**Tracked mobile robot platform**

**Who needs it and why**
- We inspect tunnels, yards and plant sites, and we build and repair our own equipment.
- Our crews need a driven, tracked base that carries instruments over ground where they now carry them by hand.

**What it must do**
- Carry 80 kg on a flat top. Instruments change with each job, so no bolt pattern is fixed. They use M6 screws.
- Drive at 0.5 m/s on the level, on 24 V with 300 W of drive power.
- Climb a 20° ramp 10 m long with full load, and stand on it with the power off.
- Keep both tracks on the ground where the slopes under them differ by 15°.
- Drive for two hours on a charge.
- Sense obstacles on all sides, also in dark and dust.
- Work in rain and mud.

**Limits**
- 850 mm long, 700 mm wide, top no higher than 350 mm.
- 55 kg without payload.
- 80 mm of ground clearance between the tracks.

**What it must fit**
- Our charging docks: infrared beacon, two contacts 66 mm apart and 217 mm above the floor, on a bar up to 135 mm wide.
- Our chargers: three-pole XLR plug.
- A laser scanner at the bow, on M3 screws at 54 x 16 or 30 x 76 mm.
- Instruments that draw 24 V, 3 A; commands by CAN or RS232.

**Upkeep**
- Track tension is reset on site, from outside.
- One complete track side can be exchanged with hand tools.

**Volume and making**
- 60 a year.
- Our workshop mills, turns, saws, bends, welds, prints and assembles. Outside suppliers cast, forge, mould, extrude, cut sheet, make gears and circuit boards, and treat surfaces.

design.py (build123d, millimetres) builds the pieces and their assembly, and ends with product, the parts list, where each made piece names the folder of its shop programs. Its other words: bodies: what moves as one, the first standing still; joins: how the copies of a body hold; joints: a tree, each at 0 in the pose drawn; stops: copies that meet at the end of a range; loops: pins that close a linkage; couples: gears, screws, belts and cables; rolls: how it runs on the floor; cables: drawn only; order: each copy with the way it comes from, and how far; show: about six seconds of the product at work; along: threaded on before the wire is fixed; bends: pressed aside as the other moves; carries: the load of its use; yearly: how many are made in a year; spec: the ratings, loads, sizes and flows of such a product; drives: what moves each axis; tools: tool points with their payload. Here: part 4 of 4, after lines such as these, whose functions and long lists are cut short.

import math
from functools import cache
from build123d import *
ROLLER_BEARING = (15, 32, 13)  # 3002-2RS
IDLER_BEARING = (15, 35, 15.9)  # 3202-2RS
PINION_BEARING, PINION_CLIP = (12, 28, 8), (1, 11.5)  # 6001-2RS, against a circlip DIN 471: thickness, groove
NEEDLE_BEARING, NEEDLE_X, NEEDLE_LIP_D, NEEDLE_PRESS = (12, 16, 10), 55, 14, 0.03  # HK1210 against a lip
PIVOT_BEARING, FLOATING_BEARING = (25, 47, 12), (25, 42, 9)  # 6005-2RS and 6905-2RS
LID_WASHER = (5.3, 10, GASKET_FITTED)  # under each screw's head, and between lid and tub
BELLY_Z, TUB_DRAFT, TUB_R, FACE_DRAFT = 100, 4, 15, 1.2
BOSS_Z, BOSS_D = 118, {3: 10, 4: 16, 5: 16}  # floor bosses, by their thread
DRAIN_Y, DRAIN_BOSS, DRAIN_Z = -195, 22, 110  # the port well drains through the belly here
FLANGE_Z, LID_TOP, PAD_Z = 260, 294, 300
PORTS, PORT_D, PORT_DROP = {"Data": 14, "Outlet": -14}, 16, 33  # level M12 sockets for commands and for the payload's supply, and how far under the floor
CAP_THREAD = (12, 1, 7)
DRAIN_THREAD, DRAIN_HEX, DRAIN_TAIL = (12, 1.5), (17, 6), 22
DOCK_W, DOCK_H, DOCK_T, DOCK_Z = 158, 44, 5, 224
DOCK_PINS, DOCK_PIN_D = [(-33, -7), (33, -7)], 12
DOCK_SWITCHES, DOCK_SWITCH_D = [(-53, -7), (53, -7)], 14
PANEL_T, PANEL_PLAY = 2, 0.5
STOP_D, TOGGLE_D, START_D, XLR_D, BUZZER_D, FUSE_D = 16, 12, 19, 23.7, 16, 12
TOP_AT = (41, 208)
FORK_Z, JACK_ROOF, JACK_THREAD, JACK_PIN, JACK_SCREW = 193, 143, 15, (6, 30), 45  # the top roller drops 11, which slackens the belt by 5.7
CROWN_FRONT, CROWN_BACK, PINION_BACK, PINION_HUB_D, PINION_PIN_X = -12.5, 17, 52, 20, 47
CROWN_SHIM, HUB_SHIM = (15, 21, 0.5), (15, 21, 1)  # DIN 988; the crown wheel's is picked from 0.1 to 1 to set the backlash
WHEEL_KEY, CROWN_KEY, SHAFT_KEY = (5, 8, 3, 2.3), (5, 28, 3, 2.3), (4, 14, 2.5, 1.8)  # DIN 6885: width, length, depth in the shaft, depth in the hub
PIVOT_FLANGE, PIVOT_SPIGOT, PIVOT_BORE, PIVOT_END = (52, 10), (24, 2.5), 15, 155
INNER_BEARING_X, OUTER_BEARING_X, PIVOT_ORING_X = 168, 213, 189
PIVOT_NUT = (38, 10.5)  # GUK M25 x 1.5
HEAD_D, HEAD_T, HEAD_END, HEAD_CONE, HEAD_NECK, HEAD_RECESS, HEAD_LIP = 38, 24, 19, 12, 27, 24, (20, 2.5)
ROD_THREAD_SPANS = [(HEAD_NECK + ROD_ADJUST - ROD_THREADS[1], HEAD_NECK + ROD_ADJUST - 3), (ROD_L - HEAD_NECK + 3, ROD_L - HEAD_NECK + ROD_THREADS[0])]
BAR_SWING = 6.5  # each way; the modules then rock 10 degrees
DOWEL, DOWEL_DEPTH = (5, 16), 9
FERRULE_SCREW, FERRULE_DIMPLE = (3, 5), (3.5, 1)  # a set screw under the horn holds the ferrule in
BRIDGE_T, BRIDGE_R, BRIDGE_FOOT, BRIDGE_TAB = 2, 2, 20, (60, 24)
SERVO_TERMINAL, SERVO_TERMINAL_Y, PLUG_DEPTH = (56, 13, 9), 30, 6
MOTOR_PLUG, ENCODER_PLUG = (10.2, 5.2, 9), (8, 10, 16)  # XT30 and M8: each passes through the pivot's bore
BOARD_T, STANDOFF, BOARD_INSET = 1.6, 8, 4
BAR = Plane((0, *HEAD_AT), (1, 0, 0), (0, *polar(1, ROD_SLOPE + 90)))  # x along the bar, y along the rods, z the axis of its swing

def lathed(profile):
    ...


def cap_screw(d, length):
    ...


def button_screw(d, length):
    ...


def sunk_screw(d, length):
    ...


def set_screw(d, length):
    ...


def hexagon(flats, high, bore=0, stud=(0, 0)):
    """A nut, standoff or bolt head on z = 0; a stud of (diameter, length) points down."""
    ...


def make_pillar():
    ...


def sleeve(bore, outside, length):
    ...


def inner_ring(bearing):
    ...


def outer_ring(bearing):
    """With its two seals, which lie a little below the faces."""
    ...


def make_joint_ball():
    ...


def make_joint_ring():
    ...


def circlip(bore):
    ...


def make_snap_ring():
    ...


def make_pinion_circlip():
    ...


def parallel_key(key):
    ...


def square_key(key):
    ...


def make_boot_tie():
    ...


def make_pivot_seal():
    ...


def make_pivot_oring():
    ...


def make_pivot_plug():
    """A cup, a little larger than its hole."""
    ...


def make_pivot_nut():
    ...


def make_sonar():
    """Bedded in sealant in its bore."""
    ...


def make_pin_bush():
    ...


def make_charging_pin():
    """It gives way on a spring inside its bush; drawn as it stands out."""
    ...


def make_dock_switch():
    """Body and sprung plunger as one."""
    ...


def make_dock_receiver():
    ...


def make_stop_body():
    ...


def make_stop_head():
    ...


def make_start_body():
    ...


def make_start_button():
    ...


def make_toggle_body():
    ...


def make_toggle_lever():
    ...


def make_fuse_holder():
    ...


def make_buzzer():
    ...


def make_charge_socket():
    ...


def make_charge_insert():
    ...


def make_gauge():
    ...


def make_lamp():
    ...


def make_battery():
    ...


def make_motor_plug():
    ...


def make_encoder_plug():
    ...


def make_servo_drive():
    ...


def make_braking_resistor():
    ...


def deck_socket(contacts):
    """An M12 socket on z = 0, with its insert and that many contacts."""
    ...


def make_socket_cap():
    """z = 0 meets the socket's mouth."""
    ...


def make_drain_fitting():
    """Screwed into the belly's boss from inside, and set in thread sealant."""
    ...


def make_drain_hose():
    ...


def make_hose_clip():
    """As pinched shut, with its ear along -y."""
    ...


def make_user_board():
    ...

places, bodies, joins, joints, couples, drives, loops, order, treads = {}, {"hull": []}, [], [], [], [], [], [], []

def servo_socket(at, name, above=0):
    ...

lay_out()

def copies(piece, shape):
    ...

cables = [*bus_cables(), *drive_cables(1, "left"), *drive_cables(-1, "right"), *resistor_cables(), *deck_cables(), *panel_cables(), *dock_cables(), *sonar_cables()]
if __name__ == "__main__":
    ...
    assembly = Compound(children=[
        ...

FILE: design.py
        *copies("Pinion bearing inner ring", inner_ring(PINION_BEARING)),  # Pinion bearing inner ring
        *copies("Pivot bearing outer ring", outer_ring(PIVOT_BEARING)),  # Pivot bearing outer ring
        *copies("Pivot bearing inner ring", inner_ring(PIVOT_BEARING)),  # Pivot bearing inner ring
        *copies("Floating bearing outer ring", outer_ring(FLOATING_BEARING)),  # Floating bearing outer ring
        *copies("Floating bearing inner ring", inner_ring(FLOATING_BEARING)),  # Floating bearing inner ring
        *copies("Needle bearing", sleeve(NEEDLE_BEARING[0] + 0.04, *NEEDLE_BEARING[1:])),  # Needle bearing
        *copies("Joint ring", make_joint_ring()),  # Joint ring
        *copies("Joint ball", make_joint_ball()),  # Joint ball
        *copies("Roller circlip", circlip(ROLLER_BEARING[1])),  # Roller circlip
        *copies("Idler circlip", circlip(IDLER_BEARING[1])),  # Idler circlip
        *copies("Pivot circlip", circlip(PIVOT_BEARING[1])),  # Pivot circlip
        *copies("Pinion circlip", make_pinion_circlip()),  # Pinion circlip
        *copies("Snap ring", make_snap_ring()),  # Snap ring
        *copies("Crown shim", sleeve(*CROWN_SHIM)),  # Crown shim
        *copies("Hub shim", sleeve(*HUB_SHIM)),  # Hub shim
        *copies("Crown key", parallel_key(CROWN_KEY)),  # Crown key
        *copies("Wheel key", square_key(WHEEL_KEY)),  # Wheel key
        *copies("Shaft key", square_key(SHAFT_KEY)),  # Shaft key
        *copies("Pinion pin", sleeve(2.4, 4, PINION_HUB_D)),  # Pinion pin
        *copies("Pivot seal", make_pivot_seal()),  # Pivot seal
        *copies("Pivot O-ring", make_pivot_oring()),  # Pivot O-ring
        *copies("Pivot nut", make_pivot_nut()),  # Pivot nut
        *copies("Pivot plug", make_pivot_plug()),  # Pivot plug
        *copies("Boot tie", make_boot_tie()),  # Boot tie
        *copies("Tension screw", hexagon(10, 4, stud=(6, JACK_SCREW))),  # Tension screw
        *copies("Tension nut", hexagon(10, 5.2, 6)),  # Tension nut
        *copies("Tension pin", lathed([(0, 0), (3, 0), (3, JACK_PIN[1]), (0, JACK_PIN[1])])),  # Tension pin
        *copies("Dowel", lathed([(0, 0), (DOWEL[0] / 2, 0), (DOWEL[0] / 2, DOWEL[1]), (0, DOWEL[1])])),  # Dowel
        *copies("Rod nut", hexagon(16, 5, 10)),  # Rod nut
        *copies("End screw", cap_screw(6, 16)),  # End screw
        *copies("Flange screw", cap_screw(5, 25)),  # Flange screw
        *copies("Clamp screw", cap_screw(5, 35)),  # Clamp screw
        *copies("Cover screw", cap_screw(4, 12)),  # Cover screw
        *copies("Hull screw", cap_screw(5, 16)),  # Hull screw
        *copies("Lid screw", cap_screw(5, 20)),  # Lid screw
        *copies("Bridge screw", cap_screw(5, 10)),  # Bridge screw
        *copies("Drive screw", cap_screw(4, 10)),  # Drive screw
        *copies("Axle screw", sunk_screw(6, 16)),  # Axle screw
        *copies("Base screw", sunk_screw(5, 16)),  # Base screw
        *copies("Floor screw", sunk_screw(4, 10)),  # Floor screw
        *copies("Dock screw", button_screw(4, 12)),  # Dock screw
        *copies("Inlet screw", button_screw(3, 8)),  # Inlet screw
        *copies("Sonar screw", button_screw(3, 8)),  # Sonar screw
        *copies("Panel screw", button_screw(3, 6)),  # Panel screw
        *copies("Board screw", button_screw(3, 6)),  # Board screw
        *copies("Gauge screw", button_screw(3, 5)),  # Gauge screw
        *copies("Coupling screw", set_screw(4, 8)),  # Coupling screw
        *copies("Hub screw", set_screw(4, 4)),  # Hub screw
        *copies("Bar screw", set_screw(5, 8)),  # Bar screw
        *copies("Ferrule screw", set_screw(*FERRULE_SCREW)),  # Ferrule screw
        *copies("Lid washer", sleeve(*LID_WASHER)),  # Lid washer
        *copies("Nut M3", hexagon(5.5, 2.4, 3)),  # Nut M3
        *copies("Nut M12", hexagon(15, 2.5, 12)),  # Nut M12
        *copies("Nut M16", hexagon(19, 2.5, 16)),  # Nut M16
        *copies("Nut M19", hexagon(22, 2.5, 19)),  # Nut M19
        *copies("Socket nut", hexagon(19, 3, PORT_D)),  # Socket nut
        *copies("Pillar", make_pillar()),  # Pillar
        *copies("Gauge pillar", hexagon(5.5, STANDOFF, 3)),  # Gauge pillar
        *copies("Clinch standoff", sleeve(3, 4.2, STANDOFF + BRIDGE_T)),  # Clinch standoff
        *copies("Sonar", make_sonar()),  # Sonar
        *copies("Pin bush", make_pin_bush()),  # Pin bush
        *copies("Charging pin", make_charging_pin()),  # Charging pin
        *copies("Dock switch", make_dock_switch()),  # Dock switch
        *copies("Dock receiver", make_dock_receiver()),  # Dock receiver
        *copies("Stop body", make_stop_body()),  # Stop body
        *copies("Stop head", make_stop_head()),  # Stop head
        *copies("Start body", make_start_body()),  # Start body
        *copies("Start button", make_start_button()),  # Start button
        *copies("Toggle body", make_toggle_body()),  # Toggle body
        *copies("Toggle lever", make_toggle_lever()),  # Toggle lever
        *copies("Fuse holder", make_fuse_holder()),  # Fuse holder
        *copies("Logic fuse holder", make_fuse_holder()),  # Logic fuse holder
        *copies("Buzzer", make_buzzer()),  # Buzzer
        *copies("Charge socket", make_charge_socket()),  # Charge socket
        *copies("Charge insert", make_charge_insert()),  # Charge insert
        *copies("Gauge", make_gauge()),  # Gauge
        *copies("Lamp", make_lamp()),  # Lamp
        *copies("Battery", make_battery()),  # Battery
        *copies("Servo drive", make_servo_drive()),  # Servo drive
        *copies("Motor plug", make_motor_plug()),  # Motor plug
        *copies("Encoder plug", make_encoder_plug()),  # Encoder plug
        *copies("Braking resistor", make_braking_resistor()),  # Braking resistor
        *copies("Data socket", deck_socket(8)),  # Data socket
        *copies("Outlet socket", deck_socket(4)),  # Outlet socket
        *copies("Socket cap", make_socket_cap()),  # Socket cap
        *copies("Drain fitting", make_drain_fitting()),  # Drain fitting
        *copies("Drain hose", make_drain_hose()),  # Drain hose
        *copies("Hose clip", make_hose_clip()),  # Hose clip
        *copies("User board", make_user_board()),  # User board
    ])

BLUE = "#0a74e0 paint"
GEARMOTOR = "coreless DC servo motor 40 mm, 24 V 150 W, with planetary gearbox 28:1, spring-applied brake 0.3 N m 24 V, thermistor and 500-line encoder"
BALL_BEARING_6905 = "deep groove ball bearing 6905-2RS, 25 x 42 x 9"
JOINT_BEARING = "maintenance-free spherical plain bearing GE12C, stainless, PTFE-lined, 12 x 22 x 10"
STOP = "emergency stop button 16 mm, twist release, 1 NC, 3 A"
START = "start button with a raised green cap, M19, momentary, 5 A"
TOGGLE = "main switch with a short toggle, M12, on-off, 10 A"
XLR = "XLR panel socket, 3 poles, D flange, 16 A"
CHARGING_PIN = "sprung charging contact 10 A in an insulating M12 bush"


def made(name, material, finish, **more):
    return name, {"folder": name.lower().replace(" ", "_"), "material": material, "finish": finish, **more}


def bought(name, sold_as, finish=None, material=None, grams=None, **more):
    entry = {"bought": sold_as, "finish": finish, "material": material, "grams": grams, **more}
    return name, {word: value for word, value in entry.items() if value is not None}


def thread(male, d, pitch, start, end):
    return {"male": male, "d": d, "pitch": pitch, "from": list(start), "to": list(end)}


def barrel_thread(d):
    return [thread(True, d, 1, (0, 0, -12), (0, 0, 0))]

SOCKET_THREADS = [thread(True, PORT_D, 1.5, (0, 0, -12), (0, 0, 0)), thread(False, *CAP_THREAD[:2], (0, 0, 4), (0, 0, -5))]

pieces = dict([
    made("Tub", "aluminium A356", BLUE, threads=[thread(False, *DRAIN_THREAD, (0, DRAIN_Y, DRAIN_Z), (0, DRAIN_Y, BELLY_Z))]),
    made("Lid", "aluminium A356", BLUE),
    made("Rim gasket", "foam", "black foam"),
    made("Panel gasket", "foam", "black foam"),
    made("Dock gasket", "foam", "black foam"),
    made("Scanner floor", "aluminium 6061-T6", "aluminium"),
    made("Port well", "PA12", "black plastic"),
    made("Dock plate", "aluminium 6061-T6", "aluminium", threads=[thread(False, d, 1, (*at, 0), (*at, DOCK_T)) for d, spots in ((DOCK_PIN_D, DOCK_PINS), (DOCK_SWITCH_D, DOCK_SWITCHES)) for at in spots]),
    made("Dock window", "acrylic", "#3a0508 plastic"),
    made("Rear panel", "stainless steel 304", "stainless steel"),
    made("Battery bridge", "aluminium 5052-H32", "aluminium"),
    made("Battery pad", "foam", "black foam"),
    made("Power board", "FR4", "green"),
    made("Motion board", "FR4", "green"),
    made("Sonar board", "FR4", "green"),
    made("Gauge board", "FR4", "green"),
    made("Left frame", "aluminium 6061-T6", BLUE, threads=[thread(False, 6, 1, (TOP_AT[0], JACK_ROOF, 0), (TOP_AT[0], JACK_ROOF + JACK_THREAD, 0))]),
    made("Right frame", "aluminium 6061-T6", BLUE, threads=[thread(False, 6, 1, (TOP_AT[0], JACK_ROOF, 0), (TOP_AT[0], JACK_ROOF + JACK_THREAD, 0))]),
    made("Nose plate", "aluminium 6061-T6", "aluminium"),
    made("Gear case", "aluminium 6061-T6", BLUE),
    made("Gear cover", "aluminium 6061-T6", BLUE),
    made("Gear gasket", "card", "grey card"),
    made("Drive axle", "steel C45", "blackened steel"),
    made("Pinion shaft", "case-hardening steel 16MnCr5", "steel"),
    made("Coupling", "steel C45", "zinc steel"),
    made("Coupling hub", "steel C45", "zinc steel"),
    made("Coupling disc", "phosphor bronze", "nickel plated"),
    made("Clamp cap", "aluminium 6061-T6", "aluminium"),
    made("Clamp base", "aluminium 6061-T6", "aluminium"),
    made("Drive wheel", "aluminium 6061-T6", "aluminium"),
    made("Idler", "aluminium 6061-T6", "aluminium"),
    made("Roller", "aluminium 6061-T6", "aluminium"),
    made("Roller axle", "steel C45", "blackened steel"),
    made("Top axle", "steel C45", "blackened steel"),
    made("Idler axle", "steel C45", "blackened steel"),
    made("Wheel spacer", "stainless steel 303", "stainless steel"),
    made("Bracket spacer", "aluminium 6061-T6", "aluminium"),
    made("Axle washer", "stainless steel 303", "stainless steel"),
    made("Hub washer", "stainless steel 303", "stainless steel"),
    made("Joint washer", "steel C45", "blackened steel"),
    made("Pivot spacer", "aluminium 6061-T6", "aluminium"),
    made("Pivot shaft", "alloy steel 42CrMo4", "blackened steel", threads=[thread(True, 25, 1.5, (0, 0, PIVOT_END), (0, 0, INNER_BEARING_X - 1))]),
    made("Pivot bung", "rubber EPDM", "black rubber"),
    made("Pivot cartridge", "aluminium 6061-T6", "aluminium"),
    made("Rod pin", "steel C45", "blackened steel"),
    made("Rod", "steel C45", "blackened steel", threads=[thread(True, 10, 1.5, (0, 0, a), (0, 0, b)) for a, b in ROD_THREAD_SPANS]),
    made("Rod head", "steel C45", "blackened steel", threads=[thread(False, 10, 1.5, (0, 0, -HEAD_NECK), (0, 0, -HEAD_RECESS / 2))]),
    made("Balance bar", "alloy steel 42CrMo4", "blackened steel"),
    made("Bar hub", "steel C45", "blackened steel"),
    made("Bar bracket", "aluminium 6061-T6", "aluminium"),
    made("Horn boot", "rubber EPDM", "black rubber"),
    made("Boot ferrule", "steel C45", "zinc steel"),
    bought("Belt", "timing belt HTD 14M, teeth on both faces, 85 wide, endless, 1666 long, 119 teeth, with a guide channel", "black rubber", "rubber", 1500),
    bought("Gearhead", GEARMOTOR, "steel", "steel", 350),
    bought("Gearhead shaft", GEARMOTOR, "steel", "steel", 30),
    bought("Motor", GEARMOTOR, "black paint", "steel", 480),
    bought("Brake", GEARMOTOR, "black paint", "steel", 100),
    bought("Encoder", GEARMOTOR, "black rubber", "PC", 45),
    bought("Crown wheel", "straight bevel gear, module 1.5, 56 teeth, bore 15, case-hardened", "steel", "case-hardening steel 16MnCr5", 260),
    bought("Pinion", "straight bevel pinion, module 1.5, 16 teeth, bore 12, case-hardened", "steel", "case-hardening steel 16MnCr5", 35),
    bought("Roller bearing outer ring", "double-row ball bearing 3002-2RS, 15 x 32 x 13", "black steel", "bearing steel 100Cr6", 31),
    bought("Roller bearing inner ring", "double-row ball bearing 3002-2RS, 15 x 32 x 13", "steel", "bearing steel 100Cr6", 14),
    bought("Idler bearing outer ring", "double-row ball bearing 3202-2RS, 15 x 35 x 15.9", "black steel", "bearing steel 100Cr6", 46),
    bought("Idler bearing inner ring", "double-row ball bearing 3202-2RS, 15 x 35 x 15.9", "steel", "bearing steel 100Cr6", 20),
    bought("Axle bearing outer ring", "BEARING 6002", "black steel"),
    bought("Axle bearing inner ring", "BEARING 6002", "steel"),
    bought("Pinion bearing outer ring", "BEARING 6001", "black steel"),
    bought("Pinion bearing inner ring", "BEARING 6001", "steel"),
    bought("Pivot bearing outer ring", "BEARING 6005", "black steel"),
    bought("Pivot bearing inner ring", "BEARING 6005", "steel"),
    bought("Floating bearing outer ring", BALL_BEARING_6905, "black steel", "bearing steel 100Cr6", 28),
    bought("Floating bearing inner ring", BALL_BEARING_6905, "steel", "bearing steel 100Cr6", 14),
    bought("Needle bearing", "drawn cup needle bearing HK1210, 12 x 16 x 10", "steel", "bearing steel 100Cr6", 5),
    bought("Joint ring", JOINT_BEARING, "stainless steel", "stainless steel 420", 8),
    bought("Joint ball", JOINT_BEARING, "stainless steel", "stainless steel 420", 9),
    bought("Roller circlip", "bore circlip DIN 472 32 x 1.2", "blackened steel", "spring steel", 2, flexible=True),
    bought("Idler circlip", "bore circlip DIN 472 35 x 1.5", "blackened steel", "spring steel", 3.5, flexible=True),
    bought("Pivot circlip", "bore circlip DIN 472 47 x 1.75", "blackened steel", "spring steel", 6, flexible=True),
    bought("Pinion circlip", "shaft circlip DIN 471 12 x 1", "blackened steel", "spring steel", 0.5, flexible=True),
    bought("Snap ring", "snap ring for bores SB 22", "blackened steel", "spring steel", 0.9, flexible=True),
    bought("Crown shim", "shim ring DIN 988 15 x 21 x 0.5", "bright steel", "spring steel", 0.7),
    bought("Hub shim", "shim ring DIN 988 15 x 21 x 1", "bright steel", "spring steel", 1.3),
    bought("Crown key", "parallel key DIN6885 A 5 x 5 x 28, steel C45", "bright steel", "steel C45", 5.3),
    bought("Wheel key", "key steel 5 x 5, steel C45, cut 8 long", "bright steel", "steel C45", 1.6),
    bought("Shaft key", "parallel key DIN6885 B 4 x 4 x 14, steel C45", "bright steel", "steel C45", 1.8),
    bought("Pinion pin", "slotted spring pin ISO 8752 4 x 20, heavy duty", "blackened steel", "spring steel", 1),
    bought("Pivot seal", "rotary shaft seal 30 x 50 x 7, type A, nbr", "black rubber", "rubber", 18),
    bought("Pivot O-ring", "ORING 51x2"),
    bought("Pivot nut", "self-locking shaft nut GUK, M25 x 1.5", "zinc steel", "steel C45", 38, threads=[thread(False, 25, 1.5, (0, 0, 0), (0, 0, PIVOT_NUT[1]))]),
    bought("Pivot plug", "blanking plug for a hole of 17", "black rubber", "rubber", 1),
    bought("Boot tie", "cable tie 3.6 x 100", "black plastic", "PA6", 0.4, flexible=True),
    bought("Tension screw", "ISO4017 M6x45", "stainless steel"),
    bought("Tension nut", "ISO4032 M6", "stainless steel"),
    bought("Tension pin", "ISO2338 6x30"),
    bought("Dowel", "ISO2338 5x16"),
    bought("Rod nut", "ISO4035 M10", "blackened steel"),
    bought("End screw", "ISO4762 M6x16", "blackened steel"),
    bought("Flange screw", "ISO4762 M5x25", "blackened steel"),
    bought("Clamp screw", "ISO4762 M5x35", "blackened steel"),
    bought("Cover screw", "ISO4762 M4x12", "blackened steel"),
    bought("Hull screw", "ISO4762 M5x16", "stainless steel"),
    bought("Lid screw", "ISO4762 M5x20", "stainless steel"),
    bought("Bridge screw", "ISO4762 M5x10", "stainless steel"),
    bought("Drive screw", "ISO4762 M4x10", "stainless steel"),
    bought("Axle screw", "ISO10642 M6x16", "blackened steel"),
    bought("Base screw", "ISO10642 M5x16", "blackened steel"),
    bought("Floor screw", "ISO10642 M4x10", "stainless steel"),
    bought("Dock screw", "ISO7380 M4x12", "stainless steel"),
    bought("Inlet screw", "ISO7380 M3x8", "stainless steel"),
    bought("Sonar screw", "ISO7380 M3x8", "stainless steel"),
    bought("Panel screw", "ISO7380 M3x6", "stainless steel"),
    bought("Board screw", "ISO7380 M3x6", "stainless steel"),
    bought("Gauge screw", "ISO7380 M3x5", "stainless steel"),
    bought("Coupling screw", "ISO4026 M4x8"),
    bought("Hub screw", "ISO4026 M4x4"),
    bought("Bar screw", "ISO4026 M5x8"),
    bought("Ferrule screw", "ISO4026 M3x5"),
    bought("Lid washer", "ISO7089 M5", "stainless steel"),
    bought("Nut M3", "ISO4032 M3"),
    bought("Nut M12", "hex lock nut M12x1", "nickel plated", "brass", 2, threads=[thread(False, 12, 1, (0, 0, 0), (0, 0, 2.5))]),
    bought("Nut M16", "hex lock nut M16x1", "nickel plated", "brass", 2.5, threads=[thread(False, 16, 1, (0, 0, 0), (0, 0, 2.5))]),
    bought("Nut M19", "hex lock nut M19x1", "nickel plated", "brass", 3, threads=[thread(False, 19, 1, (0, 0, 0), (0, 0, 2.5))]),
    bought("Socket nut", "hex lock nut M16x1.5", "nickel plated", "brass", 3, threads=[thread(False, PORT_D, 1.5, (0, 0, 0), (0, 0, 3))]),
    bought("Pillar", "male-female hexagon standoff M3 x 8 + 6", "brass", "brass", 2, threads=[thread(True, 3, 0.5, (0, 0, -6), (0, 0, 0)), thread(False, 3, 0.5, (0, 0, STANDOFF), (0, 0, 2))]),
    bought("Gauge pillar", "hexagon standoff M3 x 8, female-female", "brass", "brass", 1.3, threads=[thread(False, 3, 0.5, (0, 0, 0), (0, 0, STANDOFF))]),
    bought("Clinch standoff", "STANDOFF M3x10"),
    bought("Sonar", "sealed ultrasonic sensor 40 kHz, 5 V 15 mA, with bezel, lead and plug", "black plastic", "ABS", 12),
    bought("Pin bush", CHARGING_PIN, "white plastic", "PA6", 2, threads=[thread(True, DOCK_PIN_D, 1, (0, 0, -12), (0, 0, DOCK_T))]),
    bought("Charging pin", CHARGING_PIN, "nickel plated", "brass", 15),
    bought("Dock switch", "sealed plunger switch M14, 1 A", "black plastic", "PA6", 7, threads=[thread(True, DOCK_SWITCH_D, 1, (0, 0, -10), (0, 0, DOCK_T))]),
    bought("Dock receiver", "infrared docking receiver, three channels, 5 V", "black plastic", "ABS", 14),
    bought("Stop body", STOP, "black plastic", "PA6", 10, threads=barrel_thread(STOP_D)),
    bought("Stop head", STOP, "red plastic", "PA6", 6),
    bought("Start body", START, "stainless steel", "stainless steel 304", 18, threads=barrel_thread(START_D)),
    bought("Start button", START, "green plastic", "PC", 1),
    bought("Toggle body", TOGGLE, "nickel plated", "brass", 20, threads=[thread(True, TOGGLE_D, 1, (0, 0, -PANEL_T), (0, 0, 9))]),
    bought("Toggle lever", TOGGLE, "chrome", "brass", 5),
    bought("Fuse holder", "panel fuse holder M12 with 5 x 20 fuse, 6.3 A", "black plastic", "bakelite", 6, threads=barrel_thread(FUSE_D)),
    bought("Logic fuse holder", "panel fuse holder M12 with 5 x 20 fuse, 2 A", "black plastic", "bakelite", 6, threads=barrel_thread(FUSE_D)),
    bought("Buzzer", "panel buzzer 16 mm, 24 V 20 mA", "stainless steel", "stainless steel 304", 12, threads=barrel_thread(BUZZER_D)),
    bought("Charge socket", XLR, "nickel plated", "zinc", 22),
    bought("Charge insert", XLR, "black plastic", "PA6", 5),
    bought("Gauge", "LED bar display, ten segments", "grey plastic", "PC", 3),
    bought("Lamp", "LED 3 mm on a spacer, red, 20 mA", "#401010 plastic", "PC", 0.3),
    bought("Battery", "lithium-ion battery 24 V 18.2 Ah, 7S7P, with protection board and thermistor, 40 A", "blue plastic", "PVC", 2500),
    bought("Servo drive", "DC servo drive 12 to 36 V, 10 A, 20 A peak, with encoder, thermistor and enable inputs and CAN", "black anodised aluminium", "aluminium", 220,
           threads=[thread(False, ENCODER_PLUG[0], 1, *[servo_socket((0, 0), "encoder", -BOSS_Z - depth) for depth in (0, PLUG_DEPTH)])]),
    bought("Motor plug", "plug XT30, two poles, keyed, 15 A, 30 A peak", "yellow plastic", "PA6", 2),
    bought("Encoder plug", "plug M8, eight poles, keyed, screened", "black plastic", "PA6", 6, threads=[thread(True, ENCODER_PLUG[0], 1, (0, 0, -PLUG_DEPTH), (0, 0, 0))]),
    bought("Braking resistor", "braking resistor in an aluminium case, 1.8 ohm 300 W, with leads and a thermostat that opens at 100 C", "aluminium", "aluminium", 600),
    bought("Data socket", "sealed panel socket M12, A-coded, 8 poles, 2 A", "nickel plated", "brass", 16, threads=SOCKET_THREADS),
    bought("Outlet socket", "sealed panel socket M12, A-coded, 4 poles, 4 A", "nickel plated", "brass", 16, threads=SOCKET_THREADS),
    bought("Socket cap", "sealing screw cap for M12 sockets, IP67", "black plastic", "PA6", 2, threads=[thread(True, *CAP_THREAD[:2], (0, 0, -CAP_THREAD[2]), (0, 0, 0))]),
    bought("Drain fitting", "hose barb fitting M12x1.5, hose 8 mm, straight, brass", "brass", "brass", 22.4, threads=[thread(True, *DRAIN_THREAD, (0, 0, 0), (0, 0, BELLY_Z - DRAIN_Z))]),
    bought("Drain hose", "silicone hose 8 x 12, 135 long", "black rubber", "silicone", 9, flexible=True),
    bought("Hose clip", "ear clip 13.3, 7 wide", "stainless steel", "stainless steel 304", 1.5, flexible=True),
    bought("User board", "development board, 32-bit microcontroller, CAN and RS232, 5 V 0.3 A", "green plastic", "FR4", 45),
])

# Screws on the track modules, the pivots and the linkage are set in threadlocker, and those in holes that go through the hull in thread sealant
product = {
    "name": "Tracked robot platform",
    "yearly": 60,
    "pieces": pieces,
    "bodies": bodies,
    "joins": joins,
    "joints": joints,
    "loops": loops,
    "couples": couples,
    "stops": [{"joint": "balance bar", "at": end, "between": ["Balance bar-1", "Boot ferrule-1"]} for end in (-BAR_SWING, BAR_SWING)],
    "bends": [[f"{piece}-{k}", "Balance bar-1"] for piece in ("Horn boot", "Boot tie") for k in (1, 2)],
    "drives": drives,
    "rolls": {"along": [0, -1, 0], "wheels": treads},
    "tools": [{"on": "Lid-1", "at": [0, 0, PAD_Z], "payload_kg": 80}],
    "carries": [{"on": ["Lid-1"], "newtons": 785}],
    "cables": cables,
    "order": order,
    "show": [{"move": {"main switch": 24}, "seconds": 0.5}, {"move": {"start button": 2}, "seconds": 0.3}, {"move": {"start button": 0}, "seconds": 0.3},
             {"move": {"roll": 700}, "seconds": 2.5}, {"move": {"roll": 0}, "seconds": 2.2}, {"move": {"stop button": 4}, "seconds": 0.3}],
    "spec": {"grams": 45000, "volts": 24, "watts": 300,
             "loads": [*[{"joint": drive["joint"], "newton_metres": drive["peak"]} for drive in drives],
                       {"on": "Boot ferrule-1", "newtons": 1700, "way": list(BAR.y_dir)}]},  # at the stop, with full load on diagonal end wheels
}
